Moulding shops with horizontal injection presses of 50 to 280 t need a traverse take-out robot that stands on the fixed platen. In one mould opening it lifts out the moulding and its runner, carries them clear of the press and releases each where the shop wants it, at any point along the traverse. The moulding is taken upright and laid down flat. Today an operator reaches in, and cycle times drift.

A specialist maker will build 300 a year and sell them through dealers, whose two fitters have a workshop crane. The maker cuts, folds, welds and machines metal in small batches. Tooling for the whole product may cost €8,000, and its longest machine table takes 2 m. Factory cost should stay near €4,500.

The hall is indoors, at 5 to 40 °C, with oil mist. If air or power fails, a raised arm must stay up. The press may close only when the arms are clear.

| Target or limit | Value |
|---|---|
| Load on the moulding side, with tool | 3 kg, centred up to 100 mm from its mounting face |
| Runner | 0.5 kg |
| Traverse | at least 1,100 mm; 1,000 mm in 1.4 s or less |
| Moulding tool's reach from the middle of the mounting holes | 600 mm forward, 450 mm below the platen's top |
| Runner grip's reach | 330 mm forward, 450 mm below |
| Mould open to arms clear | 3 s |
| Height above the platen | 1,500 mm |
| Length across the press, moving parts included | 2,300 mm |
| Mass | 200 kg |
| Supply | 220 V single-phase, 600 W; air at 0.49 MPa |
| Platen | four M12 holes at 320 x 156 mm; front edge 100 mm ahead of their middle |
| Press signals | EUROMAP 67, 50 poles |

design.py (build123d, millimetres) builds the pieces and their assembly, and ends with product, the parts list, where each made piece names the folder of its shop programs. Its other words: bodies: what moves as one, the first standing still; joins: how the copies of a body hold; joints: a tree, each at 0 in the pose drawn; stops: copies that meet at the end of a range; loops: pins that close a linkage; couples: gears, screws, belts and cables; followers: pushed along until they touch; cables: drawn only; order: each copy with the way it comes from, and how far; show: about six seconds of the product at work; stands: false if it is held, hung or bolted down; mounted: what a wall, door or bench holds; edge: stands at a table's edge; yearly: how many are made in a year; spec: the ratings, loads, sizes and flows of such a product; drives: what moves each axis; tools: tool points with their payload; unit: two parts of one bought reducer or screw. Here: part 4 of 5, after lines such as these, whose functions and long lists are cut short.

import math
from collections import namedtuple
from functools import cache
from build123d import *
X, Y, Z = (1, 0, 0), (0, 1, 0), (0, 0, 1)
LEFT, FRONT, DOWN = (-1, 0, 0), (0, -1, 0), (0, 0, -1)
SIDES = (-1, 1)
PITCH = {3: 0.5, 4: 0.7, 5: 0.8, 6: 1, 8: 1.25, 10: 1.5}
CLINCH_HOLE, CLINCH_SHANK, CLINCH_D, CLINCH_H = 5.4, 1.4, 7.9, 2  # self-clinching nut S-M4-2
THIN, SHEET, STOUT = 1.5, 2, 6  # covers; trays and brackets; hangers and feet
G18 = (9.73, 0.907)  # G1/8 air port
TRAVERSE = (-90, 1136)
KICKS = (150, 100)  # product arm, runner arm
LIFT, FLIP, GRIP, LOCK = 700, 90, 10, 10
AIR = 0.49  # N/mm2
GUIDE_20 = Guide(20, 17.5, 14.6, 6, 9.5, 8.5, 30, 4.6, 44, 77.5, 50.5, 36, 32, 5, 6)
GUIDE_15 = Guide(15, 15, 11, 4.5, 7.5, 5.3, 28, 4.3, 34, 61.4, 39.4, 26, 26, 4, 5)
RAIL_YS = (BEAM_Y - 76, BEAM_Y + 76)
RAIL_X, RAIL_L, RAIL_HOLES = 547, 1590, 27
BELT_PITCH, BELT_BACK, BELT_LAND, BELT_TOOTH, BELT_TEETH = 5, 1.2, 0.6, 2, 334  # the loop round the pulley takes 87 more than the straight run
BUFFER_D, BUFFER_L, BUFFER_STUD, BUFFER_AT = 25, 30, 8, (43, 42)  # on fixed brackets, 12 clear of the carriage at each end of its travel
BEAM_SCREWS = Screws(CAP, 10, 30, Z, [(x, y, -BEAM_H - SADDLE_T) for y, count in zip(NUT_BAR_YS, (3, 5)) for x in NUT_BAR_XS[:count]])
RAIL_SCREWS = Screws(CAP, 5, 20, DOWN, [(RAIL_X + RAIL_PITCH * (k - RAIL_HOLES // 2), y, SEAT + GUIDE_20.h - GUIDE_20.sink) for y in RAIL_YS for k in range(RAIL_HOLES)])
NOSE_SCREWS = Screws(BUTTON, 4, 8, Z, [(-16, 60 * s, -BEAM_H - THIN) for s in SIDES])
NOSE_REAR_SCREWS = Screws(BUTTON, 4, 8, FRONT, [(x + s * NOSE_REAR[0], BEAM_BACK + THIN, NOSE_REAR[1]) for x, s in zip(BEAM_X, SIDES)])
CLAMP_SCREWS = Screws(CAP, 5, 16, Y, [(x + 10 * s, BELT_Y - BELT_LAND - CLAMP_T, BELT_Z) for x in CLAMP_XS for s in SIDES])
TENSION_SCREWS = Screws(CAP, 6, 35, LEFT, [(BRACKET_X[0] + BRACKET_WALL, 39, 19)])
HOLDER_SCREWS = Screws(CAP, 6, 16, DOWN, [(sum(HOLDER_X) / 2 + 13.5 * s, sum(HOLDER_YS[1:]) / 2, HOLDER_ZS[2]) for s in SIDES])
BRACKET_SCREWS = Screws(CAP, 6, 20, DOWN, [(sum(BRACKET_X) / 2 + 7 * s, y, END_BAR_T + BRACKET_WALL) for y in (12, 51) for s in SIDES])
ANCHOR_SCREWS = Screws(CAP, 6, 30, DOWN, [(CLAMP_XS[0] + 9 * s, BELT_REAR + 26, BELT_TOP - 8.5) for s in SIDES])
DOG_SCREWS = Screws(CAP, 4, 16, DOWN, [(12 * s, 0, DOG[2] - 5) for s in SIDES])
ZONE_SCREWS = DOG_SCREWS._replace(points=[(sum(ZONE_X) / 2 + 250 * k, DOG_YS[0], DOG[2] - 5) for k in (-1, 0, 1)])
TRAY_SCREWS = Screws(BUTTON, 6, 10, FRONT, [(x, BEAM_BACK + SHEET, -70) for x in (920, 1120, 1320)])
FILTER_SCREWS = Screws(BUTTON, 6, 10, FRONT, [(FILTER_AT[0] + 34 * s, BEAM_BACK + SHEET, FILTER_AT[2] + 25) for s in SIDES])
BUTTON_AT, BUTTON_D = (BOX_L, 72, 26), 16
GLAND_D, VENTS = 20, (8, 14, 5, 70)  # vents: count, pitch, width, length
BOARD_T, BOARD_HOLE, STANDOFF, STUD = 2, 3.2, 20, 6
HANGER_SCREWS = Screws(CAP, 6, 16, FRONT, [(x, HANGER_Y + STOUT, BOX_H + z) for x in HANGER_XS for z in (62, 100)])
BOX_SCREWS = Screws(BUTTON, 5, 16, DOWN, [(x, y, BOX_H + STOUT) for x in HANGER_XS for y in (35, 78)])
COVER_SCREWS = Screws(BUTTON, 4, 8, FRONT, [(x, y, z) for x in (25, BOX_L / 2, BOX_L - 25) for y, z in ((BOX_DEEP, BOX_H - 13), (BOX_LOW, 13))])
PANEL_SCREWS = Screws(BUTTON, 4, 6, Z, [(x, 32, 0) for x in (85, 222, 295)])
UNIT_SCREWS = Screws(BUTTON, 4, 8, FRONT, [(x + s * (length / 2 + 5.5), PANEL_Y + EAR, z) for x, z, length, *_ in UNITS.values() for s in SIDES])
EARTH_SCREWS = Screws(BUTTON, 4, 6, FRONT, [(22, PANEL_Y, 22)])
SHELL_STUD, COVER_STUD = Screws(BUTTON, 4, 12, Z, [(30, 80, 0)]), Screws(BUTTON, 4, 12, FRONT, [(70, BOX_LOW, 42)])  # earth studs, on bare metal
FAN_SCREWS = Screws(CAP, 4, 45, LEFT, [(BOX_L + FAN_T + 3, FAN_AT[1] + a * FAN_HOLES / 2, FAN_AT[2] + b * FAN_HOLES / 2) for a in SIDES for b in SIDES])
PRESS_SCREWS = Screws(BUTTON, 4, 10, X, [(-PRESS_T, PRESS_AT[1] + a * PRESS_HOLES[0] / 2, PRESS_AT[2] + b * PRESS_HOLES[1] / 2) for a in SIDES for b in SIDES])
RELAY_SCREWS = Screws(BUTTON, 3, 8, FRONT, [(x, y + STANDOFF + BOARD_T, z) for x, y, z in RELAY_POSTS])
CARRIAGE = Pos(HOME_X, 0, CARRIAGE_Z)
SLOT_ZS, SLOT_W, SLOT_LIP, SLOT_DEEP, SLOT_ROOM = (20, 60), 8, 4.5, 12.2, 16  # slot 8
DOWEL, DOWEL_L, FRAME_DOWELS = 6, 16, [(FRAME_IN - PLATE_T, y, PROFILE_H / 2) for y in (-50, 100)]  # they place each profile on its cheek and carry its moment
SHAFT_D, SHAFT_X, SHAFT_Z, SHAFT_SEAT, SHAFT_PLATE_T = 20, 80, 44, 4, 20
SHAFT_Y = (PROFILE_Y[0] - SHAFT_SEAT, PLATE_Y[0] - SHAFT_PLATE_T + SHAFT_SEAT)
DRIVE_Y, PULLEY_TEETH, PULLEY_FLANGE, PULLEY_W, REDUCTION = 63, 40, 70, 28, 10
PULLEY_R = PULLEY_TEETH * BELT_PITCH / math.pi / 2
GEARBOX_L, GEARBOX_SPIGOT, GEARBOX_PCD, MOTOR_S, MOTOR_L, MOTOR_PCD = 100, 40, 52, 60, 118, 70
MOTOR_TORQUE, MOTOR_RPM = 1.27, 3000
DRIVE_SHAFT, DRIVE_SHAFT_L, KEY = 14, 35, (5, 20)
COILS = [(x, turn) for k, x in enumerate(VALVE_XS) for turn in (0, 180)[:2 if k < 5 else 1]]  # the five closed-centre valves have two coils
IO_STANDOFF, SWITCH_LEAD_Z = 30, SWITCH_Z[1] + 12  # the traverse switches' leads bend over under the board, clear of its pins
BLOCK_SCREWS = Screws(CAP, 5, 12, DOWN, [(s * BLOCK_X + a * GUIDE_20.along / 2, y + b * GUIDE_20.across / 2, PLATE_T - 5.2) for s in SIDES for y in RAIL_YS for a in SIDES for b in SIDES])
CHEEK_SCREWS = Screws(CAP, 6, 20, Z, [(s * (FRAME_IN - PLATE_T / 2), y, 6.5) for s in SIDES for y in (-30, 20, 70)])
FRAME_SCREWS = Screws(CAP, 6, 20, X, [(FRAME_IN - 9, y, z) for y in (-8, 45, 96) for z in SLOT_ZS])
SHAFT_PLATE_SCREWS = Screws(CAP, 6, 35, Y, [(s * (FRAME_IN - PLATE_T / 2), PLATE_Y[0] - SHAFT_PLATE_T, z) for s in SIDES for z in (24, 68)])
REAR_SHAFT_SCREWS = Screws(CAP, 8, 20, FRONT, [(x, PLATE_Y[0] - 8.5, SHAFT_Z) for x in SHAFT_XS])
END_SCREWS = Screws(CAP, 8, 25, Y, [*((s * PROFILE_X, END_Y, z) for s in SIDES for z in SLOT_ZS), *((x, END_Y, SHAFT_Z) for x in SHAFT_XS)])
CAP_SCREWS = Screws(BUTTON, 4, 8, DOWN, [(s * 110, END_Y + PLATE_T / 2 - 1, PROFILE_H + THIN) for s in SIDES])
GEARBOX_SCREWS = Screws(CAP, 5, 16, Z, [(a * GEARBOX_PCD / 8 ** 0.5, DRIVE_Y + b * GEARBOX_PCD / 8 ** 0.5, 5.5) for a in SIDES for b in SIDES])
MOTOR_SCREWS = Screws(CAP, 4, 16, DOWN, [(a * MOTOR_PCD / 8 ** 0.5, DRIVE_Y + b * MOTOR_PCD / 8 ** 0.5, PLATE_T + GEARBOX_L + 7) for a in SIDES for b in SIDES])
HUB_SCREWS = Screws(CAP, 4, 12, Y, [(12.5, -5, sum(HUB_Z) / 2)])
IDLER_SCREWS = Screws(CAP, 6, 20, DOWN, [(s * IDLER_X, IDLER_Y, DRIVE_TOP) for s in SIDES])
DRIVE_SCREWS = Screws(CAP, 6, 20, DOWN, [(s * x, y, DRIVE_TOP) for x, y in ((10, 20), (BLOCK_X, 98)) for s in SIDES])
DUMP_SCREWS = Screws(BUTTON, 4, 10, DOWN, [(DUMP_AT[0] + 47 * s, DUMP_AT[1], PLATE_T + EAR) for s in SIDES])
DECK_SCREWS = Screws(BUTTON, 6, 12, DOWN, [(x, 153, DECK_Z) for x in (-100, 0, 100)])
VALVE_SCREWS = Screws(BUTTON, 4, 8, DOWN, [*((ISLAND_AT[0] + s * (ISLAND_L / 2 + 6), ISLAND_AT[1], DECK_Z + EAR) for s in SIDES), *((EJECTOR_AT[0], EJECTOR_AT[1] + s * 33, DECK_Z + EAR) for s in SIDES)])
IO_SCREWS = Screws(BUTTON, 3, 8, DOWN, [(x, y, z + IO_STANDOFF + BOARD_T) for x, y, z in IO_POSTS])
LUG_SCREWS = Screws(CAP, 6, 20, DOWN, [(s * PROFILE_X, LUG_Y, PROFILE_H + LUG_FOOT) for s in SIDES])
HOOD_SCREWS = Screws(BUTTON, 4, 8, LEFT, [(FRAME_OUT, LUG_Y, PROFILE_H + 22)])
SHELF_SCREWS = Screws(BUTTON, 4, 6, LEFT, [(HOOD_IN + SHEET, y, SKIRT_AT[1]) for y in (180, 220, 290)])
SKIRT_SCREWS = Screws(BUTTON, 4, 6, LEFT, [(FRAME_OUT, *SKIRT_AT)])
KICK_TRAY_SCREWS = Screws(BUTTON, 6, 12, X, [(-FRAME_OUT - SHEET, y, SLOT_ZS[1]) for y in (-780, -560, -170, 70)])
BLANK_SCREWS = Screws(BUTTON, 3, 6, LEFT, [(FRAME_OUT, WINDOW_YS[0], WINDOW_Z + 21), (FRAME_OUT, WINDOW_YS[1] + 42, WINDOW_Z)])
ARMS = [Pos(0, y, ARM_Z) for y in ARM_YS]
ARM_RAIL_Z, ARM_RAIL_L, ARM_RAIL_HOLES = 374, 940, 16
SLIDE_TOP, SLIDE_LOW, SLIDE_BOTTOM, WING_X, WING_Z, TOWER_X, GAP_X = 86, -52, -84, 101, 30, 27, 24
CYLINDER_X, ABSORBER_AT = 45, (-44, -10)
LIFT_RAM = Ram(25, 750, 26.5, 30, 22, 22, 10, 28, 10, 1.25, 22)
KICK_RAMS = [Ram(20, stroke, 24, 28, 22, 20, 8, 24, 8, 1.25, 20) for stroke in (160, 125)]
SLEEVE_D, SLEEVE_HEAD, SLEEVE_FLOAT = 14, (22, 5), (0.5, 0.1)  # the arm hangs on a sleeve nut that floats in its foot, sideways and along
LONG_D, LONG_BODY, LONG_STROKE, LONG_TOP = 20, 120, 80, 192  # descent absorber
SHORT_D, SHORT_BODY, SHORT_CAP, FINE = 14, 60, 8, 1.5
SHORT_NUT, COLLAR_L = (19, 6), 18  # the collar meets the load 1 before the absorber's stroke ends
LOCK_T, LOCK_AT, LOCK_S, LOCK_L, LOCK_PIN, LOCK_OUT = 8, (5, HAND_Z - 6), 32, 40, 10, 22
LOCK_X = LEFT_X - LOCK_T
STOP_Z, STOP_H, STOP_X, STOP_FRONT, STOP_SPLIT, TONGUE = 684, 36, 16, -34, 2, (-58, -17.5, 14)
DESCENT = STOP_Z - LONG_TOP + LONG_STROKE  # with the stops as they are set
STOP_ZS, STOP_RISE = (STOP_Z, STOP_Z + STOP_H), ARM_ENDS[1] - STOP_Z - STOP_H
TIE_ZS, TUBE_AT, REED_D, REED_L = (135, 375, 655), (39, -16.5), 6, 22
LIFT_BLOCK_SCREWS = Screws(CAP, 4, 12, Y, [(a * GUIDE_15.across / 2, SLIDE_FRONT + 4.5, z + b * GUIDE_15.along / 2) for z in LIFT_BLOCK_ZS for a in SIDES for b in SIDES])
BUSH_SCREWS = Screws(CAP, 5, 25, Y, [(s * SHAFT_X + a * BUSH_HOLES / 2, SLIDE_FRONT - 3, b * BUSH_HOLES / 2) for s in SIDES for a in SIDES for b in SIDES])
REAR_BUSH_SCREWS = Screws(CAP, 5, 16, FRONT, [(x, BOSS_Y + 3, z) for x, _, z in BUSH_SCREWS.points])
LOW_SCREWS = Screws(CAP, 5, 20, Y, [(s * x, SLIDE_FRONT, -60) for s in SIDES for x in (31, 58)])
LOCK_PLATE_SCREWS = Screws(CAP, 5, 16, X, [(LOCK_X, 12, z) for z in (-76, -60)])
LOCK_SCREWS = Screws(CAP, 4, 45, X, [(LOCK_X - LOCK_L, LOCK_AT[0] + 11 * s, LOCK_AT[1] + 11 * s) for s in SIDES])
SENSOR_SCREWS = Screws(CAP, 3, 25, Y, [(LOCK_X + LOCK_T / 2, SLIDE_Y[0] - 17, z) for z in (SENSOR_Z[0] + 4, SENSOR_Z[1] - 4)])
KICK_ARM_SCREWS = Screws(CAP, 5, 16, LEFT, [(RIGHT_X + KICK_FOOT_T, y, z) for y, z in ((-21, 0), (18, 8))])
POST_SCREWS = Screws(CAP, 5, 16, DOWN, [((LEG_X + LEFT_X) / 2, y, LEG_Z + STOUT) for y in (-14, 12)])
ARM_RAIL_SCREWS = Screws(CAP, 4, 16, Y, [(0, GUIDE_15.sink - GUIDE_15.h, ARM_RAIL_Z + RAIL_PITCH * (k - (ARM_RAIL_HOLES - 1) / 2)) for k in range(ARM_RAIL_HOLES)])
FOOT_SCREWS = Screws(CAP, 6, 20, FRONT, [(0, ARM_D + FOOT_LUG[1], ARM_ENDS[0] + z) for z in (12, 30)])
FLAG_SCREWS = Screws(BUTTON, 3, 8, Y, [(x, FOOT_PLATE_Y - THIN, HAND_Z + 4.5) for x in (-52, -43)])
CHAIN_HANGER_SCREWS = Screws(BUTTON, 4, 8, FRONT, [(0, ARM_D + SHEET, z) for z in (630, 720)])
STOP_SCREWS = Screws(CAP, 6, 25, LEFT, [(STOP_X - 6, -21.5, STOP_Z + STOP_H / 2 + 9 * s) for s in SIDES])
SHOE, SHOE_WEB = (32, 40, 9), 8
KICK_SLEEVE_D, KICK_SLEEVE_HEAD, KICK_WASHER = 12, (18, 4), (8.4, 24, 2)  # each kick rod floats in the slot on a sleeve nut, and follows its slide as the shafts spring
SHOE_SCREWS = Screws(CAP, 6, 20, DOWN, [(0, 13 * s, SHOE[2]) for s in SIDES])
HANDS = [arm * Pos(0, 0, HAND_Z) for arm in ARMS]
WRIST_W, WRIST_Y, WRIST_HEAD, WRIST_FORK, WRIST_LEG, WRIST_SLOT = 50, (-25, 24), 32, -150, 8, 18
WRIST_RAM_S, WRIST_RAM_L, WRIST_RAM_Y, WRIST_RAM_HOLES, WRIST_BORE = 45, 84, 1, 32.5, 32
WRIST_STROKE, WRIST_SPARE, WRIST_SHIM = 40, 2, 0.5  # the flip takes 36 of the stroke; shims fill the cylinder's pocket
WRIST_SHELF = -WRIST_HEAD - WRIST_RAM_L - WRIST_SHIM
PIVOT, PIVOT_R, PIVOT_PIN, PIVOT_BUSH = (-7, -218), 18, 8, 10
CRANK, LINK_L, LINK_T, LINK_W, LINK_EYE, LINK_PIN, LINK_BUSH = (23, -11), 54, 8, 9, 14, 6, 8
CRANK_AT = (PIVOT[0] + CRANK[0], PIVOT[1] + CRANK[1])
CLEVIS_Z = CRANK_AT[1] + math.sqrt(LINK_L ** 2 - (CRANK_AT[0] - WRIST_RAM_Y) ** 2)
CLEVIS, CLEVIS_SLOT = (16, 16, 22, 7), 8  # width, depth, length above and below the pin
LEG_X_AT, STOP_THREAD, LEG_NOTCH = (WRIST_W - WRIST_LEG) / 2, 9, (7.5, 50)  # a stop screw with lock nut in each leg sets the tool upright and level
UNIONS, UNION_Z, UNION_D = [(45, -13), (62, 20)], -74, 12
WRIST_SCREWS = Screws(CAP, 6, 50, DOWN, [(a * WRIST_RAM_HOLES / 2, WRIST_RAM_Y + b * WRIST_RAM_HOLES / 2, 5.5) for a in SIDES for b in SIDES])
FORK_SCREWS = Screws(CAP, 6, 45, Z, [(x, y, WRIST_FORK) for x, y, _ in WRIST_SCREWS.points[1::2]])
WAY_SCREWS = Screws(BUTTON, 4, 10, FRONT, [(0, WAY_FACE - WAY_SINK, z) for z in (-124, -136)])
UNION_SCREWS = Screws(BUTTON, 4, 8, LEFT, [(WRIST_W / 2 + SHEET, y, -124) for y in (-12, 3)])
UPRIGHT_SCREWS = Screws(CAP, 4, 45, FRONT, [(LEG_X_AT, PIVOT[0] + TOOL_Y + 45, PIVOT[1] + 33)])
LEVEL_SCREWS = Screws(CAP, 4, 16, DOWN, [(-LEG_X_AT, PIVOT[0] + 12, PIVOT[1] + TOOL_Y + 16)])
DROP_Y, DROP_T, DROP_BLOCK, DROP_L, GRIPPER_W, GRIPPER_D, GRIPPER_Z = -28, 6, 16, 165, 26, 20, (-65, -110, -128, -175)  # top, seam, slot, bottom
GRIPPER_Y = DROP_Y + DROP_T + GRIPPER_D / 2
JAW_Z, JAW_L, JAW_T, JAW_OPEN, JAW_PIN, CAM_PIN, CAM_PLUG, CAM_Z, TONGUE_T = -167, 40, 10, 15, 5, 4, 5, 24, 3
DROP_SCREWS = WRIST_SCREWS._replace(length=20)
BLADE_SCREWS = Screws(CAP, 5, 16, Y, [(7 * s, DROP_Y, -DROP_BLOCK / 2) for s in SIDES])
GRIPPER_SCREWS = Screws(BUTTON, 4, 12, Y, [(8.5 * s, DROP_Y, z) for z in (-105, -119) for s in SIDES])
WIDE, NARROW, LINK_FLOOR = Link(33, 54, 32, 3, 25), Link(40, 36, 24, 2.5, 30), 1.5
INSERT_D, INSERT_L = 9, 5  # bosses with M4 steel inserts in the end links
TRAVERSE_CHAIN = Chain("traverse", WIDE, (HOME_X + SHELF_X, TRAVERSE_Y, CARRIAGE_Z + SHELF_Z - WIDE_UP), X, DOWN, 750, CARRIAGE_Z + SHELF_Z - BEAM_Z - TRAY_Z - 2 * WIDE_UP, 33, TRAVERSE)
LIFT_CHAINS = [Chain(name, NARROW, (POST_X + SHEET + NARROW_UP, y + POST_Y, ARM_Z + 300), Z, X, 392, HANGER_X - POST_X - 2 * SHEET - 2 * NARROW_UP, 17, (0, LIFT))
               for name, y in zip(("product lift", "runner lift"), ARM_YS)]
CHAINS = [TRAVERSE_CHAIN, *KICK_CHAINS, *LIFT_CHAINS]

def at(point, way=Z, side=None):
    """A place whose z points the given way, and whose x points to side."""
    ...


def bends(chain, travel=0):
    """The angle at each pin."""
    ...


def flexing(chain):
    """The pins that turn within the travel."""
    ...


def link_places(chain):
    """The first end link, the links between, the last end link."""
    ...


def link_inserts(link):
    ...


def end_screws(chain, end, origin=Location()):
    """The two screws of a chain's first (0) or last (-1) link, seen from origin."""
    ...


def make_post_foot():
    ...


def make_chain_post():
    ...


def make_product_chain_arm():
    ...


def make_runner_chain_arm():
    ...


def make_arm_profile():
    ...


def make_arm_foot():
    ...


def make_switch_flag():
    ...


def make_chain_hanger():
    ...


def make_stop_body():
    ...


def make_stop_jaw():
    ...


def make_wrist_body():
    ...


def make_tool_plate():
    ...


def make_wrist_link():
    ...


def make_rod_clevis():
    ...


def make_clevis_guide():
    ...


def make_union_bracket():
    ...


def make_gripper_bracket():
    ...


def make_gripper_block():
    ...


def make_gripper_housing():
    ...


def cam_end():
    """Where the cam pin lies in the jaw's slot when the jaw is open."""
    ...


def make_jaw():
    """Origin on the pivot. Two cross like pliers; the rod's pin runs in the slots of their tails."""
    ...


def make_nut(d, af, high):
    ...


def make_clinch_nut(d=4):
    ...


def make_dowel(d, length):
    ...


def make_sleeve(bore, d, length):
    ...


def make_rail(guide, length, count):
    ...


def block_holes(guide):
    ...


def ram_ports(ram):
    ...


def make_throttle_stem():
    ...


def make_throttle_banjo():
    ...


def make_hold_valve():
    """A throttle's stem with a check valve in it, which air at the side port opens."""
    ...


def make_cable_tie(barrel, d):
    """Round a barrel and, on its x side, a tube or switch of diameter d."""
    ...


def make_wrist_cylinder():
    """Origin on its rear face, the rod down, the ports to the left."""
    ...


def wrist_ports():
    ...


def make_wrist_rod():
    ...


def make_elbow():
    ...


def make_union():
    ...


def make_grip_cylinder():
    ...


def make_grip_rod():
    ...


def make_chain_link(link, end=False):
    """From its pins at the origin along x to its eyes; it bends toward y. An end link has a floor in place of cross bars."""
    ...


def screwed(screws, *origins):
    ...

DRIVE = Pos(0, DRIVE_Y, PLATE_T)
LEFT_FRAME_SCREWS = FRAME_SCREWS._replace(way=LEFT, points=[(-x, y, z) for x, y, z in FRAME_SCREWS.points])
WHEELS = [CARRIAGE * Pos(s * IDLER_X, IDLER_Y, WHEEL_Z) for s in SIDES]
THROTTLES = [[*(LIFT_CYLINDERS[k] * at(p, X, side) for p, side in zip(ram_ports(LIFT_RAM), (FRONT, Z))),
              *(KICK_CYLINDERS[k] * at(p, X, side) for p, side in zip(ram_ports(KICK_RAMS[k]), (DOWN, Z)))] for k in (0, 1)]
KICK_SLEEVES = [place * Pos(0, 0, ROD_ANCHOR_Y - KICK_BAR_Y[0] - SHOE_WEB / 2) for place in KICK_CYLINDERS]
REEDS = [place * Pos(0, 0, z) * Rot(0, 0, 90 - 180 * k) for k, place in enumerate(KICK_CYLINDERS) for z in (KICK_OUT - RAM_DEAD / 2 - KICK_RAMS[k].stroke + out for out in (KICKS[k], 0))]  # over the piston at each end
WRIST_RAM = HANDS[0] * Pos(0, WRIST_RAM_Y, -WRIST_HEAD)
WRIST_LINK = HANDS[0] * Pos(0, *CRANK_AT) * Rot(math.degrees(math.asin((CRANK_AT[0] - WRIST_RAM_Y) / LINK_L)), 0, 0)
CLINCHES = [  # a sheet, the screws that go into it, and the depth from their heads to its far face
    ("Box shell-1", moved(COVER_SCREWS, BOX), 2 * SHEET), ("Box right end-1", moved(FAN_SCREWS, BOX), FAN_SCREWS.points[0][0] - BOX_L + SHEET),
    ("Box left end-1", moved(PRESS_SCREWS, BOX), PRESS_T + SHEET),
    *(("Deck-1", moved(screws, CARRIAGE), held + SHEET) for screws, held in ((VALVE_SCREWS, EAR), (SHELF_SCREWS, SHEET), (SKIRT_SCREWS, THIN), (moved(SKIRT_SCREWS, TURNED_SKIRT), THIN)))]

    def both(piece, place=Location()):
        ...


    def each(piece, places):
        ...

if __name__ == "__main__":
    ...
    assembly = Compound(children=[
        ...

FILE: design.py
        *each(make_nut(8, 13, 4), [place * Pos(0, 0, SHOE_WEB + SLEEVE_FLOAT[1] + KICK_WASHER[2]) for place in KICK_SLEEVES]),  # Kick rod nut
        *each(make_dowel(REED_D, REED_L), [place * Pos((KICK_RAMS[0].tube + REED_D) / 2, 0, -REED_L / 2) for place in REEDS]),  # Reed switch
        *each(make_cable_tie(KICK_RAMS[0].tube, REED_D), REEDS),  # Switch tie
        *each(make_throttle_stem(), THROTTLES[0][1:] + THROTTLES[1][1:]),  # Throttle
        *each(make_throttle_banjo(), THROTTLES[0][1:] + THROTTLES[1][1:]),  # Throttle banjo
        *each(make_hold_valve(), [row[0] for row in THROTTLES]),  # Hold valve
        *each(make_throttle_banjo(), [row[0] for row in THROTTLES]),  # Hold banjo
        *both(make_post_foot()),  # Post foot
        *both(make_chain_post()),  # Chain post
        *screwed(POST_SCREWS, *ARMS),  # Post screw
        ARMS[0] * make_product_chain_arm(),  # Product chain arm-1
        ARMS[1] * make_runner_chain_arm(),  # Runner chain arm-1
        *both(make_arm_profile()),  # Arm profile
        *both(make_rail(GUIDE_15, ARM_RAIL_L, ARM_RAIL_HOLES), at((0, 0, ARM_RAIL_Z), FRONT, Z)),  # Arm rail
        *screwed(ARM_RAIL_SCREWS, *ARMS),  # Arm rail screw
        *both(make_arm_foot()),  # Arm foot
        *screwed(FOOT_SCREWS, *ARMS),  # Arm foot screw
        *both(make_switch_flag()),  # Switch flag
        *screwed(FLAG_SCREWS, *ARMS),  # Flag screw
        *both(make_chain_hanger()),  # Chain hanger
        *screwed(CHAIN_HANGER_SCREWS, *ARMS),  # Chain hanger screw
        *both(make_stop_body()),  # Stop body
        *both(make_stop_jaw()),  # Stop jaw
        *screwed(STOP_SCREWS, *ARMS),  # Stop screw
        HANDS[0] * make_wrist_body(),  # Wrist body-1
        WRIST_RAM * make_wrist_cylinder(),  # Wrist cylinder-1
        WRIST_RAM * make_wrist_rod(),  # Wrist rod-1
        *each(make_elbow(), [WRIST_RAM * at(p, LEFT, Y) for p in wrist_ports()]),  # Wrist elbow
        *screwed(WRIST_SCREWS, HANDS[0]),  # Wrist screw
        *screwed(FORK_SCREWS, HANDS[0]),  # Fork screw
        *each(make_sleeve(6.2, 12, WRIST_SHIM), [HANDS[0] * Pos(x, y, WRIST_SHELF) for x, y, _ in FORK_SCREWS.points]),  # Wrist shim
        *screwed(UPRIGHT_SCREWS, HANDS[0]),  # Upright stop screw
        *screwed(LEVEL_SCREWS, HANDS[0]),  # Level stop screw
        HANDS[0] * at((LEG_X_AT, PIVOT[0] + PIVOT_R, UPRIGHT_SCREWS.points[0][2]), Y) * make_nut(4, 7, 2),  # Wrist stop nut-1
        HANDS[0] * at((*LEVEL_SCREWS.points[0][:2], PIVOT[1] - PIVOT_R + STOP_THREAD)) * make_nut(4, 7, 2),  # Wrist stop nut-2
        HANDS[0] * make_clevis_guide(),  # Clevis guide-1
        *screwed(WAY_SCREWS, HANDS[0]),  # Guide screw
        HANDS[0] * Pos(0, WRIST_RAM_Y, CLEVIS_Z) * make_rod_clevis(),  # Rod clevis-1
        HANDS[0] * at((-CLEVIS[0] / 2, WRIST_RAM_Y, CLEVIS_Z), X) * make_dowel(LINK_PIN, CLEVIS[0]),  # Clevis pin-1
        WRIST_LINK * make_wrist_link(),  # Wrist link-1
        *each(make_sleeve(LINK_PIN + 0.04, LINK_BUSH + 0.02, LINK_T), [WRIST_LINK * at((-LINK_T / 2, 0, z), X) for z in (0, LINK_L)]),  # Link bush
        HANDS[0] * Pos(0, *PIVOT) * make_tool_plate(),  # Tool plate-1
        HANDS[0] * at((-16, *CRANK_AT), X) * make_dowel(LINK_PIN, 32),  # Crank pin-1
        HANDS[0] * at((-WRIST_W / 2, *PIVOT), X) * make_dowel(PIVOT_PIN, WRIST_W),  # Pivot pin-1
        *each(make_sleeve(PIVOT_PIN + 0.04, PIVOT_BUSH + 0.02, WRIST_LEG), [HANDS[0] * at((s * WRIST_W / 2, *PIVOT), (-s, 0, 0)) for s in SIDES]),  # Pivot bush
        HANDS[0] * make_union_bracket(),  # Union bracket-1
        *screwed(UNION_SCREWS, HANDS[0]),  # Union bracket screw
        *each(make_union(), [HANDS[0] * Pos(*p, UNION_Z) for p in UNIONS]),  # Union
        *each(make_nut(UNION_D, 15, 4), [HANDS[0] * Pos(*p, UNION_Z - SHEET - 4) for p in UNIONS]),  # Union nut
        HANDS[1] * make_gripper_bracket(),  # Gripper bracket-1
        *screwed(BLADE_SCREWS, HANDS[1]),  # Gripper bracket screw
        HANDS[1] * make_gripper_block(),  # Gripper block-1
        *screwed(DROP_SCREWS, HANDS[1]),  # Gripper block screw
        HANDS[1] * make_gripper_housing(),  # Gripper housing-1
        HANDS[1] * make_grip_cylinder(),  # Grip cylinder-1
        HANDS[1] * make_grip_rod(),  # Grip rod-1
        *screwed(GRIPPER_SCREWS, HANDS[1]),  # Gripper screw
        *each(make_jaw(), [HANDS[1] * Pos(0, GRIPPER_Y, JAW_Z) * Rot(0, 0, turn) for turn in (0, 180)]),  # Jaw
        HANDS[1] * at((0, GRIPPER_Y - GRIPPER_D / 2, JAW_Z), Y) * make_dowel(JAW_PIN, GRIPPER_D),  # Jaw pin-1
        HANDS[1] * at((0, GRIPPER_Y - JAW_T / 2, JAW_Z + CAM_Z), Y) * make_dowel(CAM_PIN, JAW_T),  # Cam pin-1
        HANDS[1] * at((0, GRIPPER_Y + JAW_T / 2 + 0.1, JAW_Z + CAM_Z), Y) * make_dowel(CAM_PLUG, CAM_PLUG),  # Cam plug-1
        *each(make_chain_link(WIDE), [place for chain in CHAINS[:3] for place in link_places(chain)[1:-1]]),  # Wide link
        *each(make_chain_link(WIDE, True), [link_places(chain)[end] for chain in CHAINS[:3] for end in (0, -1)]),  # Wide end link
        *each(make_chain_link(NARROW), [place for chain in LIFT_CHAINS for place in link_places(chain)[1:-1]]),  # Narrow link
        *each(make_chain_link(NARROW, True), [link_places(chain)[end] for chain in LIFT_CHAINS for end in (0, -1)]),  # Narrow end link
        *[screw for chain in CHAINS for end in (0, -1) for screw in screwed(end_screws(chain, end), Location())],  # Chain screw
        *each(make_clinch_nut(), [at(p, screws.way) * Pos(0, 0, depth) for _, screws, depth in CLINCHES for p in screws.points]),  # Clinch nut
    ])

# ---------------------------------------------------------------- the product
STEEL, PLATE, ALU, SECTION, TOUGH = "steel DC01", "mild steel S235", "aluminium 6061-T6", "aluminium 6063-T6", "steel C45"
WHITE, BLUE, SILVER, DARK = "#e9ecf4 paint", "#0b55b0 paint", "aluminium", "#45484c anodised aluminium"
MADE = {
    (PLATE, WHITE): ["Foot", "Pedestal side", "Left web", "Right web", "Saddle", "Beam", "Rail pad", "Box hanger", "Post foot"],
    (STEEL, BLUE): ["Beam cap", "Beam cap front", "Beam cap rear", "Kick cap", "Kick cap left side", "Kick cap right side"],
    (STEEL, WHITE): ["Chain tray", "Box shell", "Box left end", "Box right end", "Box cover", "Kick tray", "Deck", "Hood", "Hood left side", "Hood right side",
                     "Window blank", "Chain shelf", "Chain post", "Product chain arm", "Runner chain arm", "Chain hanger"],
    (STEEL, "zinc steel"): ["Union bracket", "Switch flag"],
    (PLATE, "zinc steel"): ["Gear panel", "Nut bar", "End bar", "Belt holder", "Belt anchor", "Home dog", "Zone strip"],
    (PLATE, "nickel"): ["Belt bracket", "Rod anchor", "Absorber bracket"],
    (TOUGH, "nickel"): ["Stop body", "Stop jaw", "Tool plate", "Jaw"],
    (TOUGH, "blackened steel"): ["Idler pin", "Wrist link", "Rod clevis", "Rod sleeve", "Kick sleeve"],
    ("cast iron", "blackened steel"): ["Clevis guide"],
    (SECTION, SILVER): ["Kick profile", "Arm profile"],
    (ALU, SILVER): ["Carriage plate", "Drive plate", "Left cheek", "Right cheek", "Shaft plate", "End plate", "Idler", "Hood lug", "Slide plate", "Left housing", "Right housing",
                    "Buffer block", "Cylinder foot", "Kick arm", "Gripper housing"],
    (ALU, DARK): ["Lock plate", "Arm foot", "Wrist body", "Gripper bracket", "Gripper block"],
    ("FR4", "green"): ["Relay board", "IO board"],
}
SCREW_SETS = {
    "Beam screw": BEAM_SCREWS, "Rail screw": RAIL_SCREWS, "Beam cap screw": NOSE_SCREWS, "Cap rear screw": NOSE_REAR_SCREWS, "Bracket screw": BRACKET_SCREWS, "Tension screw": TENSION_SCREWS,
    "Holder screw": HOLDER_SCREWS, "Anchor screw": ANCHOR_SCREWS, "Clamp screw": CLAMP_SCREWS, "Dog screw": DOG_SCREWS, "Tray screw": TRAY_SCREWS, "Filter screw": FILTER_SCREWS,
    "Cover screw": COVER_SCREWS, "Hanger screw": HANGER_SCREWS, "Box screw": BOX_SCREWS, "Panel screw": PANEL_SCREWS, "Unit screw": UNIT_SCREWS,
    "Earth screw": EARTH_SCREWS, "Shell earth stud": SHELL_STUD, "Cover earth stud": COVER_STUD, "Relay screw": RELAY_SCREWS, "Fan screw": FAN_SCREWS, "Block screw": BLOCK_SCREWS, "Cheek screw": CHEEK_SCREWS, "Reducer screw": GEARBOX_SCREWS,
    "Motor screw": MOTOR_SCREWS, "Hub screw": HUB_SCREWS, "Idler screw": IDLER_SCREWS, "Left frame screw": LEFT_FRAME_SCREWS, "Right frame screw": FRAME_SCREWS,
    "Shaft plate screw": SHAFT_PLATE_SCREWS, "Shaft screw": REAR_SHAFT_SCREWS, "End plate screw": END_SCREWS, "Kick cap screw": CAP_SCREWS,
    "Kick tray screw": KICK_TRAY_SCREWS, "Deck screw": DECK_SCREWS, "Valve screw": VALVE_SCREWS, "IO screw": IO_SCREWS, "Lug screw": LUG_SCREWS,
    "Hood screw": HOOD_SCREWS, "Skirt screw": SKIRT_SCREWS, "Blank screw": BLANK_SCREWS, "Shelf screw": SHELF_SCREWS, "Shoe screw": SHOE_SCREWS,
    "Bush screw": BUSH_SCREWS, "Low block screw": LOW_SCREWS, "Lift block screw": LIFT_BLOCK_SCREWS, "Lock plate screw": LOCK_PLATE_SCREWS,
    "Lock screw": LOCK_SCREWS, "Switch screw": SENSOR_SCREWS, "Kick arm screw": KICK_ARM_SCREWS, "Post screw": POST_SCREWS,
    "Arm rail screw": ARM_RAIL_SCREWS, "Arm foot screw": FOOT_SCREWS, "Flag screw": FLAG_SCREWS, "Chain hanger screw": CHAIN_HANGER_SCREWS, "Stop screw": STOP_SCREWS,
    "Wrist screw": WRIST_SCREWS, "Fork screw": FORK_SCREWS, "Guide screw": WAY_SCREWS, "Union bracket screw": UNION_SCREWS, "Gripper bracket screw": BLADE_SCREWS,
    "Gripper block screw": DROP_SCREWS, "Zone strip screw": ZONE_SCREWS, "Press socket screw": PRESS_SCREWS, "Drive plate screw": DRIVE_SCREWS, "Dump valve screw": DUMP_SCREWS,
    "Rear bush screw": REAR_BUSH_SCREWS, "Upright stop screw": UPRIGHT_SCREWS, "Level stop screw": LEVEL_SCREWS,
    "Gripper screw": GRIPPER_SCREWS, "Chain screw": end_screws(TRAVERSE_CHAIN, 0),
}


def thread(d, pitch, start, way, length, male=False):
    return {"male": male, "d": d, "pitch": pitch, "from": list(start), "to": list(Vector(start) + Vector(way) * length)}


def unit(name, material, finish, grams, *threads):
    return {"bought": name, "material": material, "finish": finish, "grams": grams, **({"threads": list(threads)} if threads else {})}


def lock_nut(d, pitch, high, grams):
    return unit(f"thin lock nut M{d} x {pitch}", "steel", "nickel", grams, thread(d, pitch, (0, 0, 0), Z, high))


def hard_pin(d, length):
    return unit(f"hardened dowel pin {d} x {length}, 60 HRC, to ISO 8734", "bearing steel", "ground steel", round(0.0062 * d * d * length, 1))


def standoff_unit(length, grams):
    return unit(f"hexagon standoff M3 x {length}, male and female", "brass", "nickel", grams, thread(3, 0.5, (0, 0, 0), DOWN, STUD, True), thread(3, 0.5, (0, 0, length), DOWN, 7))


def ram_unit(barrel, rod, ram, grams):
    name = f"round air cylinder {ram.bore} x {ram.stroke} to ISO 6432, magnetic piston"
    return {barrel: unit(name, "stainless steel 304 and aluminium", "aluminium", grams[0], thread(ram.nose, FINE, (0, 0, 0), Z, ram.nose_l, True), *(thread(*G18, p, LEFT, 6) for p in ram_ports(ram))),
            rod: unit(name, "stainless steel", "chrome", grams[1], thread(ram.thread, ram.pitch, (0, 0, ram.neck), Z, ram.thread_l, True))}


def guide_unit(rail, runner, guide, length, grams):
    name = f"profile rail and carriages {guide.w}, standard, {length} long"
    return {rail: unit(name, "bearing steel", "ground steel", grams[0]),
            runner: unit(name, "bearing steel", "ground steel", grams[1], *(thread(guide.thread, PITCH[guide.thread], p, DOWN, guide.deep) for p in block_holes(guide)))}


def chain_unit(size, name, link, grams):
    return {f"{size} link": unit(name, "PA6-GF30", "black plastic", grams),
            f"{size} end link": unit(name, "PA6-GF30 with steel inserts", "black plastic", grams, *(thread(4, 0.7, p, Y, INSERT_L) for p in link_inserts(link)))}


ORIGIN = (0, 0, 0)
BELT = f"open timing belt HTD 5M, 25 wide, steel cords, {BELT_TEETH} teeth"
REDUCER = "planetary reducer 60, 10:1, keyed shaft 14 on taper roller bearings, 3 kN radial"
SERVO = "AC servo motor 400 W, 220 V, 2.8 A, 1.27 N m, 3000 rpm, 17-bit encoder"
ISLAND = "valve island G1/8 with two pressure zones: five 5/3 closed-centre and five 5/2 spring-return solenoid valves, coils 24 V DC 3 W"
THROTTLE = "one-way flow control elbow G1/8, 8 mm tube"
HOLD_VALVE = "one-way flow control elbow with piloted check valve G1/8, 8 mm tube, pilot 4 mm tube"
SHORT = unit("hydraulic shock absorber M14 x 1.5, stroke 12", "steel", "blackened steel", 70, thread(SHORT_D, FINE, (0, 0, SHORT_CAP), Z, SHORT_BODY, True))
LONG = "hydraulic shock absorber M20 x 1.5 with hexagon collar, stroke 80, spring return"
LOCKER = "compact air cylinder 20 x 10, spring extended, with branched push-in port for 6 and 4 mm tube"
FLIPPER = "compact air cylinder 32 x 40, outside thread M8, with two magnetic switches"
GRIPPER = "flat air cylinder 16 x 10 with eye rod, push-in ports and magnetic switch"
WIDE_CHAIN, NARROW_CHAIN = "drag chain 25 x 40, radius 75", "drag chain 18 x 25, radius 75"
BOUGHT = {
    **guide_unit("Traverse rail", "Traverse block", GUIDE_20, RAIL_L, (3510, 300)),
    **guide_unit("Arm rail", "Lift block", GUIDE_15, ARM_RAIL_L, (1340, 180)),
    **ram_unit("Lift cylinder", "Lift rod", LIFT_RAM, (520, 540)),
    **ram_unit("Product kick cylinder", "Product kick rod", KICK_RAMS[0], (170, 110)),
    **ram_unit("Runner kick cylinder", "Runner kick rod", KICK_RAMS[1], (150, 95)),
    "Belt": unit(BELT, "TPU", "#dfe5ec plastic", 170), "Belt loop": unit(BELT, "TPU", "#dfe5ec plastic", 15),
    "Drive pulley": unit("flanged timing pulley HTD 5M, 40 teeth, keyed bore 14", "aluminium 6061", SILVER, 210, thread(5, 0.8, (-DRIVE_SHAFT / 2, 0, 3), LEFT, 22)),
    "Pulley set screw": unit("set screw M5 x 20, cup point", "steel", "black steel", 2.5, thread(5, 0.8, ORIGIN, Z, 20, True)),
    "Cam plug": unit("self-locking set screw M5 x 5, flat point, nylon patch", "steel", "black steel", 0.5, thread(CAM_PLUG, 0.8, ORIGIN, Z, CAM_PLUG, True)),
    "Buffer": unit("crash buffer 25 x 30, 20 J, with steel stud M8 x 10", "TPU", "#d8c98a plastic", 26, thread(BUFFER_STUD, 1.25, ORIGIN, DOWN, 10, True)),
    "Barrel bush": unit("slit rubber bush 25.8 x 31 x 20", "rubber NBR", "black rubber", 5), "Rod washer": {"bought": "ISO7089 M10"},
    "Kick washer": unit("large or penny washer ISO7093 M8, 24 x 2, zinc steel", "mild steel", "zinc steel", 6.2),
    "Belt clamp": unit("toothed belt clamp plate 5M, 25 x 40", "aluminium", SILVER, 12),
    "Reducer case": unit(REDUCER, "steel", "blackened steel", 720, *(thread(5, 0.8, (x, y - DRIVE_Y, 0), Z, 11.5) for x, y, _ in GEARBOX_SCREWS.points),
                         *(thread(4, 0.7, (x, y - DRIVE_Y, GEARBOX_L), DOWN, 11) for x, y, _ in MOTOR_SCREWS.points)),
    "Reducer output": unit(REDUCER, "steel", "ground steel", 280), "Reducer input": unit(REDUCER, "steel", "ground steel", 200, thread(4, 0.7, (HUB_SCREWS.points[0][0], 0.75, HUB_SCREWS.points[0][2]), Y, 12)),
    "Servo stator": unit(SERVO, "aluminium, steel and copper", "black paint", 950), "Servo rotor": unit(SERVO, "steel", "ground steel", 350),
    "Idler inner ring": {"bought": "BEARING 6901"}, "Idler outer ring": {"bought": "BEARING 6901"},
    "Bearing spacer": unit("spacer sleeve 12.2 x 15.5 x 11", "steel", "zinc steel", 6), "Idler spacer": unit("spacer ring 12.2 x 15.5 x 3.5", "steel", "zinc steel", 2),
    "Home switch": unit("inductive proximity switch M12 x 1, 24 V", "brass", "nickel", 25, thread(12, 1, ORIGIN, Z, 42, True)), "Home switch nut": lock_nut(12, 1, 4, 4),
    "Slot nut": unit("T-slot nut for profile, slot 8, M6, drop-in", "mild steel", "zinc steel", 12, thread(6, 1, (0, 0, 1.2 - SLOT_LIP), DOWN, 7.6)),
    "Kick shaft": unit("linear shaft 20 h6, hardened and chromed, ends tapped M8", "bearing steel", "chrome", 1830, thread(8, 1.25, ORIGIN, Z, 20), thread(8, 1.25, (0, 0, SHAFT_Y[1] - SHAFT_Y[0]), DOWN, 20)),
    "Ball bush": unit("linear ball bush 20 x 32 x 42, square flange", "bearing steel", "ground steel", 170),
    "Valve island": unit(ISLAND, "aluminium", SILVER, 1250), "Valve coil": unit(ISLAND, "PA6 over copper", "black plastic", 55),
    "Ejector": unit("vacuum ejector, nozzle 1.5, with silencer", "aluminium", SILVER, 110),
    "Dump valve": unit("3/2 solenoid dump valve G1/4, exhausts without current, coil 24 V DC 3 W, with a tap on its supply", "aluminium", SILVER, 220),
    "Vacuum switch": unit("digital vacuum switch 24 V, panel mount", "ABS", "dark grey plastic", 45),
    "Filter regulator": unit("filter regulator G1/4 with gauge, pressure switch and bracket", "aluminium", "dark grey paint", 480),
    "Throttle": unit(THROTTLE, "brass", "nickel", 18, thread(*G18, ORIGIN, DOWN, 5, True)), "Throttle banjo": unit(THROTTLE, "PBT", "black plastic", 4),
    "Hold valve": unit(HOLD_VALVE, "brass", "nickel", 30, thread(*G18, ORIGIN, DOWN, 5, True)), "Hold banjo": unit(HOLD_VALVE, "PBT", "black plastic", 4),
    "Kick absorber": SHORT, "Top absorber": SHORT, "Kick absorber nut": lock_nut(SHORT_D, FINE, 6, 7), "Top absorber nut": lock_nut(SHORT_D, FINE, 6, 7),
    "Stop collar": unit("stop collar M14 x 1.5 for a shock absorber, 18 long", "steel", "blackened steel", 22, thread(SHORT_D, FINE, ORIGIN, Z, COLLAR_L)), "Collar nut": lock_nut(SHORT_D, FINE, 6, 7),
    "Descent absorber": unit(LONG, "steel", "blackened steel", 190, thread(LONG_D, FINE, (0, 0, -6), DOWN, LONG_BODY - 6, True)), "Descent plunger": unit(LONG, "steel", "chrome", 55),
    "Nose nut": lock_nut(22, FINE, 6, 12), "Lift nose nut": lock_nut(22, FINE, 6, 12), "Wrist stop nut": {"bought": "ISO4035 M4"},
    "Upright stop screw": unit("socket cap screw M4 x 45, threaded up to its head", "steel", "black steel", 4.5, thread(4, 0.7, ORIGIN, DOWN, UPRIGHT_SCREWS.length, True)),
    "Clinch nut": unit("self-clinching nut S-M4-2, knurled", "steel", "zinc steel", 0.7, thread(4, 0.7, (0, 0, -CLINCH_SHANK), Z, CLINCH_SHANK + CLINCH_H)),
    "Box nut": {"bought": "ISO4032 M5"}, "Earth nut": {"bought": "ISO4032 M4"}, "Lift rod nut": {"bought": "ISO4035 M10x1.25"}, "Kick rod nut": {"bought": "ISO4035 M8"},
    **{name: {**unit("cable tie 4 x 150", "PA6", "black plastic", 0.5), "flexible": True} for name in ("Cable tie", "Switch tie")},
    "Reed switch": unit("reed switch 24 V, round 6", "PBT", "black plastic", 1),
    "Lock cylinder": unit(LOCKER, "aluminium", "dark grey paint", 85), "Lock pin": unit(LOCKER, "steel", "chrome", 35),
    "Arm switch": unit("inductive proximity switch, square 17, senses 5 mm from its side, 24 V", "ABS", "#d9731a plastic", 15),
    "Wrist cylinder": unit(FLIPPER, "aluminium", SILVER, 310, *(thread(6, 1, (x, y - WRIST_RAM_Y, z), way, 14) for x, y, _ in WRIST_SCREWS.points for z, way in ((0, DOWN), (-WRIST_RAM_L, Z))),
                           *(thread(*G18, p, X, 6) for p in wrist_ports())),
    "Wrist rod": unit(FLIPPER, "stainless steel", "chrome", 90, thread(8, 1.25, (0, 0, CLEVIS_Z + CLEVIS[2] + WRIST_HEAD), DOWN, 12, True)),

    "Wrist elbow": unit("one-way flow control elbow G1/8, 6 mm tube", "brass", "nickel", 12, thread(*G18, ORIGIN, DOWN, 5, True)),
    "Clevis pin": hard_pin(6, 16), "Crank pin": hard_pin(6, 32), "Pivot pin": hard_pin(8, 50), "Jaw pin": hard_pin(5, 20), "Cam pin": hard_pin(4, 10), "Frame dowel": hard_pin(DOWEL, DOWEL_L),
    "Link bush": unit("wrapped plain bush 6 x 8 x 8", "bronze", "bronze", 1.4), "Wrist shim": unit("shim ring 6 x 12 x 0.5, chosen to fit", "steel", "ground steel", 0.3),
    "Pivot bush": unit("wrapped plain bush 8 x 10 x 8", "bronze", "bronze", 1.8),
    "Union": unit("bulkhead push-in union, 6 mm tube", "brass", "nickel", 20, thread(UNION_D, 1, ORIGIN, DOWN, 17, True)), "Union nut": lock_nut(UNION_D, 1, 4, 3),
    "Grip cylinder": unit(GRIPPER, "aluminium", SILVER, 55, *(thread(4, 0.7, (x, y + DROP_T, z), Y, 8) for x, y, z in GRIPPER_SCREWS.points[:2])),
    "Grip rod": unit(GRIPPER, "stainless steel", "chrome", 28),
    **chain_unit("Wide", WIDE_CHAIN, WIDE, 20), **chain_unit("Narrow", NARROW_CHAIN, NARROW, 8),
    "Servo drive": unit("servo drive 400 W, 220 V, 2.8 A, 8.5 A peak, with quick stop, limit inputs, built-in braking resistor and dynamic brake", "aluminium and ABS", "dark grey plastic", 900),
    "Power supply": unit("enclosed power supply 220 V to 24 V 96 W, 4 A", "ABS", "grey plastic", 420),
    "Safety relay": unit("safety relay 24 V DC 3 W, two channels, monitored reset, force-guided contacts 6 A: three at once and two delayed", "PA6", "#e8c21a plastic", 350),
    "Controller": unit("take-out robot controller 24 V, one pulse axis, 32 inputs, 24 outputs", "steel", "black paint", 400),
    "Mains filter": unit("mains filter 250 V 6 A", "steel", "zinc steel", 110),
    "Breaker": unit("circuit breaker, two poles, 250 V C6", "PA6", "white plastic", 220),
    "Contactor": unit("contactor 9 A with mirror contact, coil 24 V DC 3 W", "PA6", "grey plastic", 330),
    "Fan": unit("axial fan 80 x 80 x 38, 24 V 3 W, with finger guard", "PBT", "black plastic", 150),
    "Stop button": unit("latching stop button 16 mm, four break contacts, 24 V 3 A", "PC", "#c0281e plastic", 18, thread(BUTTON_D, 1, ORIGIN, DOWN, 34, True)),
    "Button nut": lock_nut(BUTTON_D, 1, 3, 2.5),
    "Mains switch": unit("rocker switch, two poles, 250 V 16 A, snap-in", "PA6", "black plastic", 16),
    "Grommet": unit("oblong rubber grommet 94 x 38, for 2 mm sheet", "EPDM rubber", "black rubber", 6),
    "Gland": unit("cable gland M20 x 1.5", "PA6", "black plastic", 9, thread(GLAND_D, FINE, ORIGIN, DOWN, 10, True)),
    "Socket": unit("keyed circular panel socket 20 mm, 15 poles", "zinc", "nickel", 24, thread(GLAND_D, FINE, ORIGIN, DOWN, 14, True)),
    "Press socket": unit("heavy-duty panel socket, 50 poles, to EUROMAP 67", "aluminium", "grey paint", 190),
    "Panel nut": lock_nut(GLAND_D, FINE, 4, 6), "Relay standoff": standoff_unit(STANDOFF, 3.8), "IO standoff": standoff_unit(IO_STANDOFF, 6),
}
ROLES = ("product", "runner")
PER_ARM = {"Ball bush": 4, "Kick absorber nut": 2, "Top absorber nut": 2, "Switch tie": 2, "Lift block": 2, "Cable tie": 3, "Reed switch": 2, "Throttle": 3, "Throttle banjo": 3}


def numbers(name, first, last):
    return [f"{name}-{n}" for n in range(first, last + 1)]


def of(k, *names):
    """The copies of these pieces in the k-th place where they are used: 0 on the product arm, 1 on the runner arm."""
    counts = [len(SCREW_SETS[name].points) if name in SCREW_SETS else PER_ARM.get(name, 1) for name in names]
    return [copy for name, n in zip(names, counts) for copy in numbers(name, k * n + 1, k * n + n)]


def one(*names):
    return of(0, *names)


def clinch_rows():
    """Each row of clinch nuts: its sheet, its copies and the side that they come from."""
    count = 0
    for sheet, screws, _ in CLINCHES:
        yield sheet, numbers("Clinch nut", count + 1, count + len(screws.points)), screws.way
        count += len(screws.points)


def links(chain):
    """A chain's copies, from end link to end link."""
    size = "Wide" if chain.link == WIDE else "Narrow"
    before = [c for c in CHAINS[:CHAINS.index(chain)] if c.link == chain.link]
    first = sum(c.count for c in before)
    return [f"{size} end link-{2 * len(before) + 1}", *numbers(f"{size} link", first + 1, first + chain.count), f"{size} end link-{2 * len(before) + 2}"]


CHAIN_ENDS = dict(zip(CHAINS, [("carriage", "frame"), *((f"{role} slide", "carriage") for role in ROLES), *((f"{role} slide", f"{role} arm") for role in ROLES)]))


def link_bodies(chain):
    """The body of each link: neighbours whose pin never turns move as one."""
    (near, far), pins = CHAIN_ENDS[chain], flexing(chain)
    return [near, *(f"{chain.name} chain {max(pin for pin in pins if pin <= k) + 1}" if k < pins[-1] else far for k in range(chain.count)), far]


def closing_pin(chain):
    """The pin in the bend where the links that hang on one end meet those that hang on the other."""
    full = next(k for k, bend in enumerate(bends(chain)) if bend > chain.link.turn - 0.001)
    return [k for k in flexing(chain)[:-2] if k <= full + 1][-1]


def chain_hinges(chain):
    """Each of the other pins that turn, with the body that carries it and the body that it moves."""
    owners, cut = link_bodies(chain), closing_pin(chain)
    return [(k, *owners[k:k + 2][::1 if k < cut else -1]) for k in flexing(chain) if k != cut]


def spot(place, *point):
    return list((place * Pos(*point or ORIGIN)).position)


def joint(name, kind, on, moves, where, axis, span=None, **more):
    return {"name": name, "type": kind, "on": on, "moves": moves, "at": where, "axis": list(axis), **({"range": list(span)} if span else {}), **more}


bodies = {
    "frame": ["Foot-1"],
    "carriage": [*numbers("Traverse block", 1, 4), *numbers("Idler inner ring", 1, 4), *numbers("Slot nut", 1, 26), *numbers("Valve coil", 1, len(COILS)), *numbers("IO standoff", 1, 4),
                 *numbers("Shoe screw", 1, 8), *numbers("Kick absorber", 1, 4), *numbers("Kick absorber nut", 1, 8), *numbers("Home switch", 1, 4), *numbers("Home switch nut", 1, 8),
                 *numbers("Stop collar", 1, 4), *numbers("Collar nut", 1, 2), *numbers("Frame dowel", 1, 4),
                 *(c for k in (0, 1) for c in of(k, "Idler pin", "Bearing spacer", "Idler spacer", "Kick profile", "Kick shaft", "Hood lug", "Hood screw", "Skirt screw", "Rod anchor", "Absorber bracket", "Kick sleeve", "Kick washer", "Kick rod nut")),
                 *one("Carriage plate", "Block screw", "Left cheek", "Right cheek", "Cheek screw", "Reducer case", "Reducer screw", "Servo stator", "Motor screw", "Belt loop", "Idler screw",
                      "Drive plate", "Drive plate screw", "Dump valve", "Dump valve screw",
                      "Left frame screw", "Right frame screw", "Shaft plate", "Shaft plate screw", "Shaft screw", "End plate", "End plate screw", "Kick cap", "Kick cap left side",
                      "Kick cap right side", "Kick cap screw", "Kick tray", "Kick tray screw", "Deck", "Deck screw", "Valve island", "Ejector", "Valve screw", "IO board", "IO screw", "Lug screw", "Hood",
                      "Hood left side", "Hood right side", "Grommet", "Window blank", "Blank screw", "Vacuum switch", "Chain shelf", "Shelf screw", "Product kick rod", "Runner kick rod")],
    "pulley": one("Drive pulley", "Pulley set screw", "Reducer output"), "rotor": one("Servo rotor", "Reducer input", "Hub screw"),
    "left idler": ["Idler-1", *numbers("Idler outer ring", 1, 2)], "right idler": ["Idler-2", *numbers("Idler outer ring", 3, 4)],
    "tool plate": one("Tool plate", "Crank pin", "Pivot pin"), "wrist link": ["Wrist link-1", *numbers("Link bush", 1, 2)], "wrist rod": one("Wrist rod", "Rod clevis", "Clevis pin"),
    "grip rod": one("Grip rod", "Cam pin"), "right jaw": ["Jaw-1"], "left jaw": ["Jaw-2"],
}
joints = [
    joint("traverse", "slide", "frame", "carriage", spot(CARRIAGE, 0, RAIL_YS[0], -20), X, TRAVERSE),
    joint("pulley", "hinge", "carriage", "pulley", spot(CARRIAGE * DRIVE), Z),
    joint("rotor", "hinge", "carriage", "rotor", spot(CARRIAGE * DRIVE, 0, 0, GEARBOX_L), Z),
    *(joint(f"{side} idler", "hinge", "carriage", f"{side} idler", spot(wheel), Z) for side, wheel in zip(("left", "right"), WHEELS)),
]
HAND_COPIES = ([*one("Wrist body", "Wrist cylinder", "Wrist screw", "Fork screw", "Clevis guide", "Guide screw", "Union bracket", "Union bracket screw", "Upright stop screw", "Level stop screw"),
                *(c for k in (0, 1) for c in of(k, "Wrist elbow", "Pivot bush", "Union", "Union nut", "Wrist shim", "Wrist stop nut"))],
               one("Gripper block", "Gripper block screw", "Gripper bracket", "Gripper bracket screw", "Gripper housing", "Grip cylinder", "Gripper screw", "Jaw pin", "Cam plug"))
for k, role in enumerate(ROLES):
    slide, arm = f"{role} slide", f"{role} arm"
    bodies[slide] = one(f"{role.title()} kick cylinder", f"{role.title()} chain arm") + of(k + 4, "Stop collar") + of(
        k, "Slide plate", "Left housing", "Right housing", "Ball bush", "Bush screw", "Rear bush screw", "Buffer block", "Cylinder foot", "Low block screw", "Lift block", "Lift block screw", "Lift cylinder", "Lift nose nut", "Barrel bush", "Cable tie",
        "Descent absorber", "Top absorber", "Top absorber nut", "Lock plate", "Lock plate screw", "Lock cylinder", "Lock screw", "Arm switch", "Switch screw", "Kick arm",
        "Kick arm screw", "Nose nut", "Reed switch", "Switch tie", "Throttle", "Throttle banjo", "Hold valve", "Hold banjo", "Post foot", "Chain post", "Post screw")
    bodies[arm] = of(k, "Arm profile", "Arm rail", "Arm rail screw", "Arm foot", "Arm foot screw", "Switch flag", "Flag screw", "Chain hanger", "Chain hanger screw", "Lift rod", "Lift rod nut", "Rod washer", "Rod sleeve") + HAND_COPIES[k]
    bodies[f"{role} stop"], bodies[f"{role} lock"], bodies[f"{role} plunger"] = of(k, "Stop body", "Stop jaw", "Stop screw"), of(k, "Lock pin"), of(k, "Descent plunger")
    joints += [
        joint(f"{role} kick", "slide", "carriage", slide, spot(ARMS[k], SHAFT_X, 0, 0), FRONT, (0, KICKS[k])),
        joint(f"{role} lift", "slide", slide, arm, spot(ARMS[k], 0, -10, 0), DOWN, (0, LIFT), after={f"{role} lock": LOCK, f"{role} stop": STOP_RISE}),
        joint(f"{role} stop", "slide", arm, f"{role} stop", spot(ARMS[k], 0, -10, STOP_Z), Z, (-DESCENT, STOP_RISE), comes_out=True, holds_by=of(k, "Stop jaw", "Arm rail")),
        joint(f"{role} lock", "slide", slide, f"{role} lock", spot(ARMS[k], LOCK_X, *LOCK_AT), LEFT, (0, LOCK)),
        joint(f"{role} plunger", "slide", slide, f"{role} plunger", spot(ARMS[k], *ABSORBER_AT, SLIDE_TOP), DOWN, (0, LONG_STROKE)),
    ]
joints += [
    joint("wrist", "hinge", "product arm", "tool plate", spot(HANDS[0], 0, *PIVOT), X, (0, FLIP)),
    joint("wrist link", "hinge", "tool plate", "wrist link", spot(HANDS[0], 0, *CRANK_AT), X),
    joint("wrist rod", "slide", "product arm", "wrist rod", spot(WRIST_RAM, 0, 0, -50), Z, (-WRIST_SPARE, WRIST_STROKE - WRIST_SPARE)),
    joint("grip", "slide", "runner arm", "grip rod", spot(HANDS[1], 0, GRIPPER_Y, GRIPPER_Z[1]), DOWN, (0, GRIP)),
    *(joint(f"{side} jaw", "hinge", "runner arm", f"{side} jaw", spot(HANDS[1], 0, GRIPPER_Y, JAW_Z), axis, (0, JAW_OPEN + 0.5)) for side, axis in (("right", FRONT), ("left", Y))),
]
stops = [{"joint": "wrist", "at": angle, "between": one("Tool plate", f"{end} stop screw")} for angle, end in ((0, "Upright"), (FLIP, "Level"))]
for k, role in enumerate(ROLES):
    stops += [{"joint": f"{role} {axis}", "at": end, "between": of(k, piece) + of(k + n, "Stop collar")} for axis, end, piece, n in (("kick", 0, "Kick arm", 0), ("kick", KICKS[k], "Kick arm", 2), ("lift", 0, "Arm foot", 4))]
loops = [{"between": ["wrist link", "wrist rod"], "at": spot(HANDS[0], 0, WRIST_RAM_Y, CLEVIS_Z), "axis": list(X)},
         *({"between": [f"{side} jaw", "grip rod"], "type": "slot", "at": spot(HANDS[1], 0, GRIPPER_Y + 3 * s, JAW_Z + CAM_Z), "axis": list(Y), "along": list(Vector(s * cam_end()[0], 0, cam_end()[1] - CAM_Z).normalized())}
           for side, s in (("right", 1), ("left", -1)))]
for sheet, nuts, _ in clinch_rows():
    next((body for body in bodies.values() if sheet in body), bodies["frame"]).extend(nuts)
link_joins = []
for n, chain in enumerate(CHAINS):
    places, owners, axis = link_places(chain), link_bodies(chain), Vector(chain.run).cross(Vector(chain.bend))
    for copy, owner in zip(links(chain), owners):
        bodies.setdefault(owner, []).append(copy)
    for end, owner in enumerate(CHAIN_ENDS[chain]):
        bodies[owner] += of(2 * n + end, "Chain screw")
    cut = closing_pin(chain)
    for k, on, moves in chain_hinges(chain):
        joints.append(joint(moves, "hinge", on, moves, spot(places[k + 1]), axis if k < cut else -axis, (-2 - bends(chain)[k], chain.link.turn + 4 - bends(chain)[k]), limp=True))
    loops.append({"between": owners[cut:cut + 2], "at": spot(places[cut + 1]), "axis": list(axis)})
    link_joins += [[*links(chain)[k:k + 2], "linked"] for k in range(chain.count + 1) if k not in flexing(chain)]


def pull(ram_bore, rod):
    """A cylinder is rated by its weaker, inward stroke, less a tenth for its seals."""
    return round(0.9 * AIR * math.pi / 4 * (ram_bore ** 2 - rod ** 2))


def air_drive(name, by, rating, speed):
    return {"joint": name, "by": by, "rated": rating, "peak": rating, "speed": speed}


BELT_PULL = round(MOTOR_TORQUE * REDUCTION * 0.9 / PULLEY_R * 1000)  # the drive limits the motor's peak to twice this, for the reducer
WRIST_LEVER = CRANK[0] * math.tan(math.asin((PIVOT[0] - CRANK[1] - WRIST_RAM_Y) / LINK_L)) - CRANK[1]  # at the end of the flip, where it is shortest; with the tool upright the push holds 7 N m
drives = [{"joint": "traverse", "by": one("Servo stator", "Servo rotor"), "rated": BELT_PULL, "peak": 2 * BELT_PULL, "speed": MOTOR_RPM / REDUCTION / 60 * PULLEY_TEETH * BELT_PITCH, "brake": False},
          air_drive("wrist", one("Wrist cylinder", "Wrist rod"), round(pull(WRIST_BORE, 12) * WRIST_LEVER / 1000, 1), 120), air_drive("grip", one("Grip cylinder", "Grip rod"), pull(16, 8), 100)]
for k, role in enumerate(ROLES):
    drives += [air_drive(f"{role} kick", one(f"{role.title()} kick cylinder", f"{role.title()} kick rod"), pull(KICK_RAMS[k].bore, KICK_RAMS[k].rod), 400),
               air_drive(f"{role} lift", of(k, "Lift cylinder", "Lift rod"), pull(LIFT_RAM.bore, LIFT_RAM.rod), 1200),
               air_drive(f"{role} lock", of(k, "Lock cylinder", "Lock pin"), pull(20, LOCK_PIN) - 20, 100)]  # 20 N go to its spring


# Order of assembly. Screws, set screws and the rod clevis go in with medium threadlocker; cables and hoses go in before the covers
def put(copies, way=Z, travel=60):
    return {"put": one(copies) if isinstance(copies, str) else copies, "from": list(way), "travel": travel}


def drive_in(name, k=0, way=None):
    screws = SCREW_SETS[name]
    return put(of(k, name), way or [-v for v in screws.way], screws.length + 3)


def group(name, steps, way=Z, travel=100):
    return [{"group": name, "steps": steps}, put([f"@{name}"], way, travel)]


def first(*copies):
    return {"put": list(copies)}


def clinch_steps(sheet):
    return [first(sheet), *(put(nuts, way, 10) for holder, nuts, way in clinch_rows() if holder == sheet)]


def idler_steps(k):
    lower, upper = (of(2 * k + n, "Idler inner ring", "Idler outer ring") for n in (0, 1))
    return group(f"idler {k + 1}", [first(*of(k, "Idler")), put(lower, DOWN), put(of(k, "Bearing spacer")), put(upper), put(of(k, "Idler pin"), DOWN), put(of(k, "Idler spacer"))], DOWN)
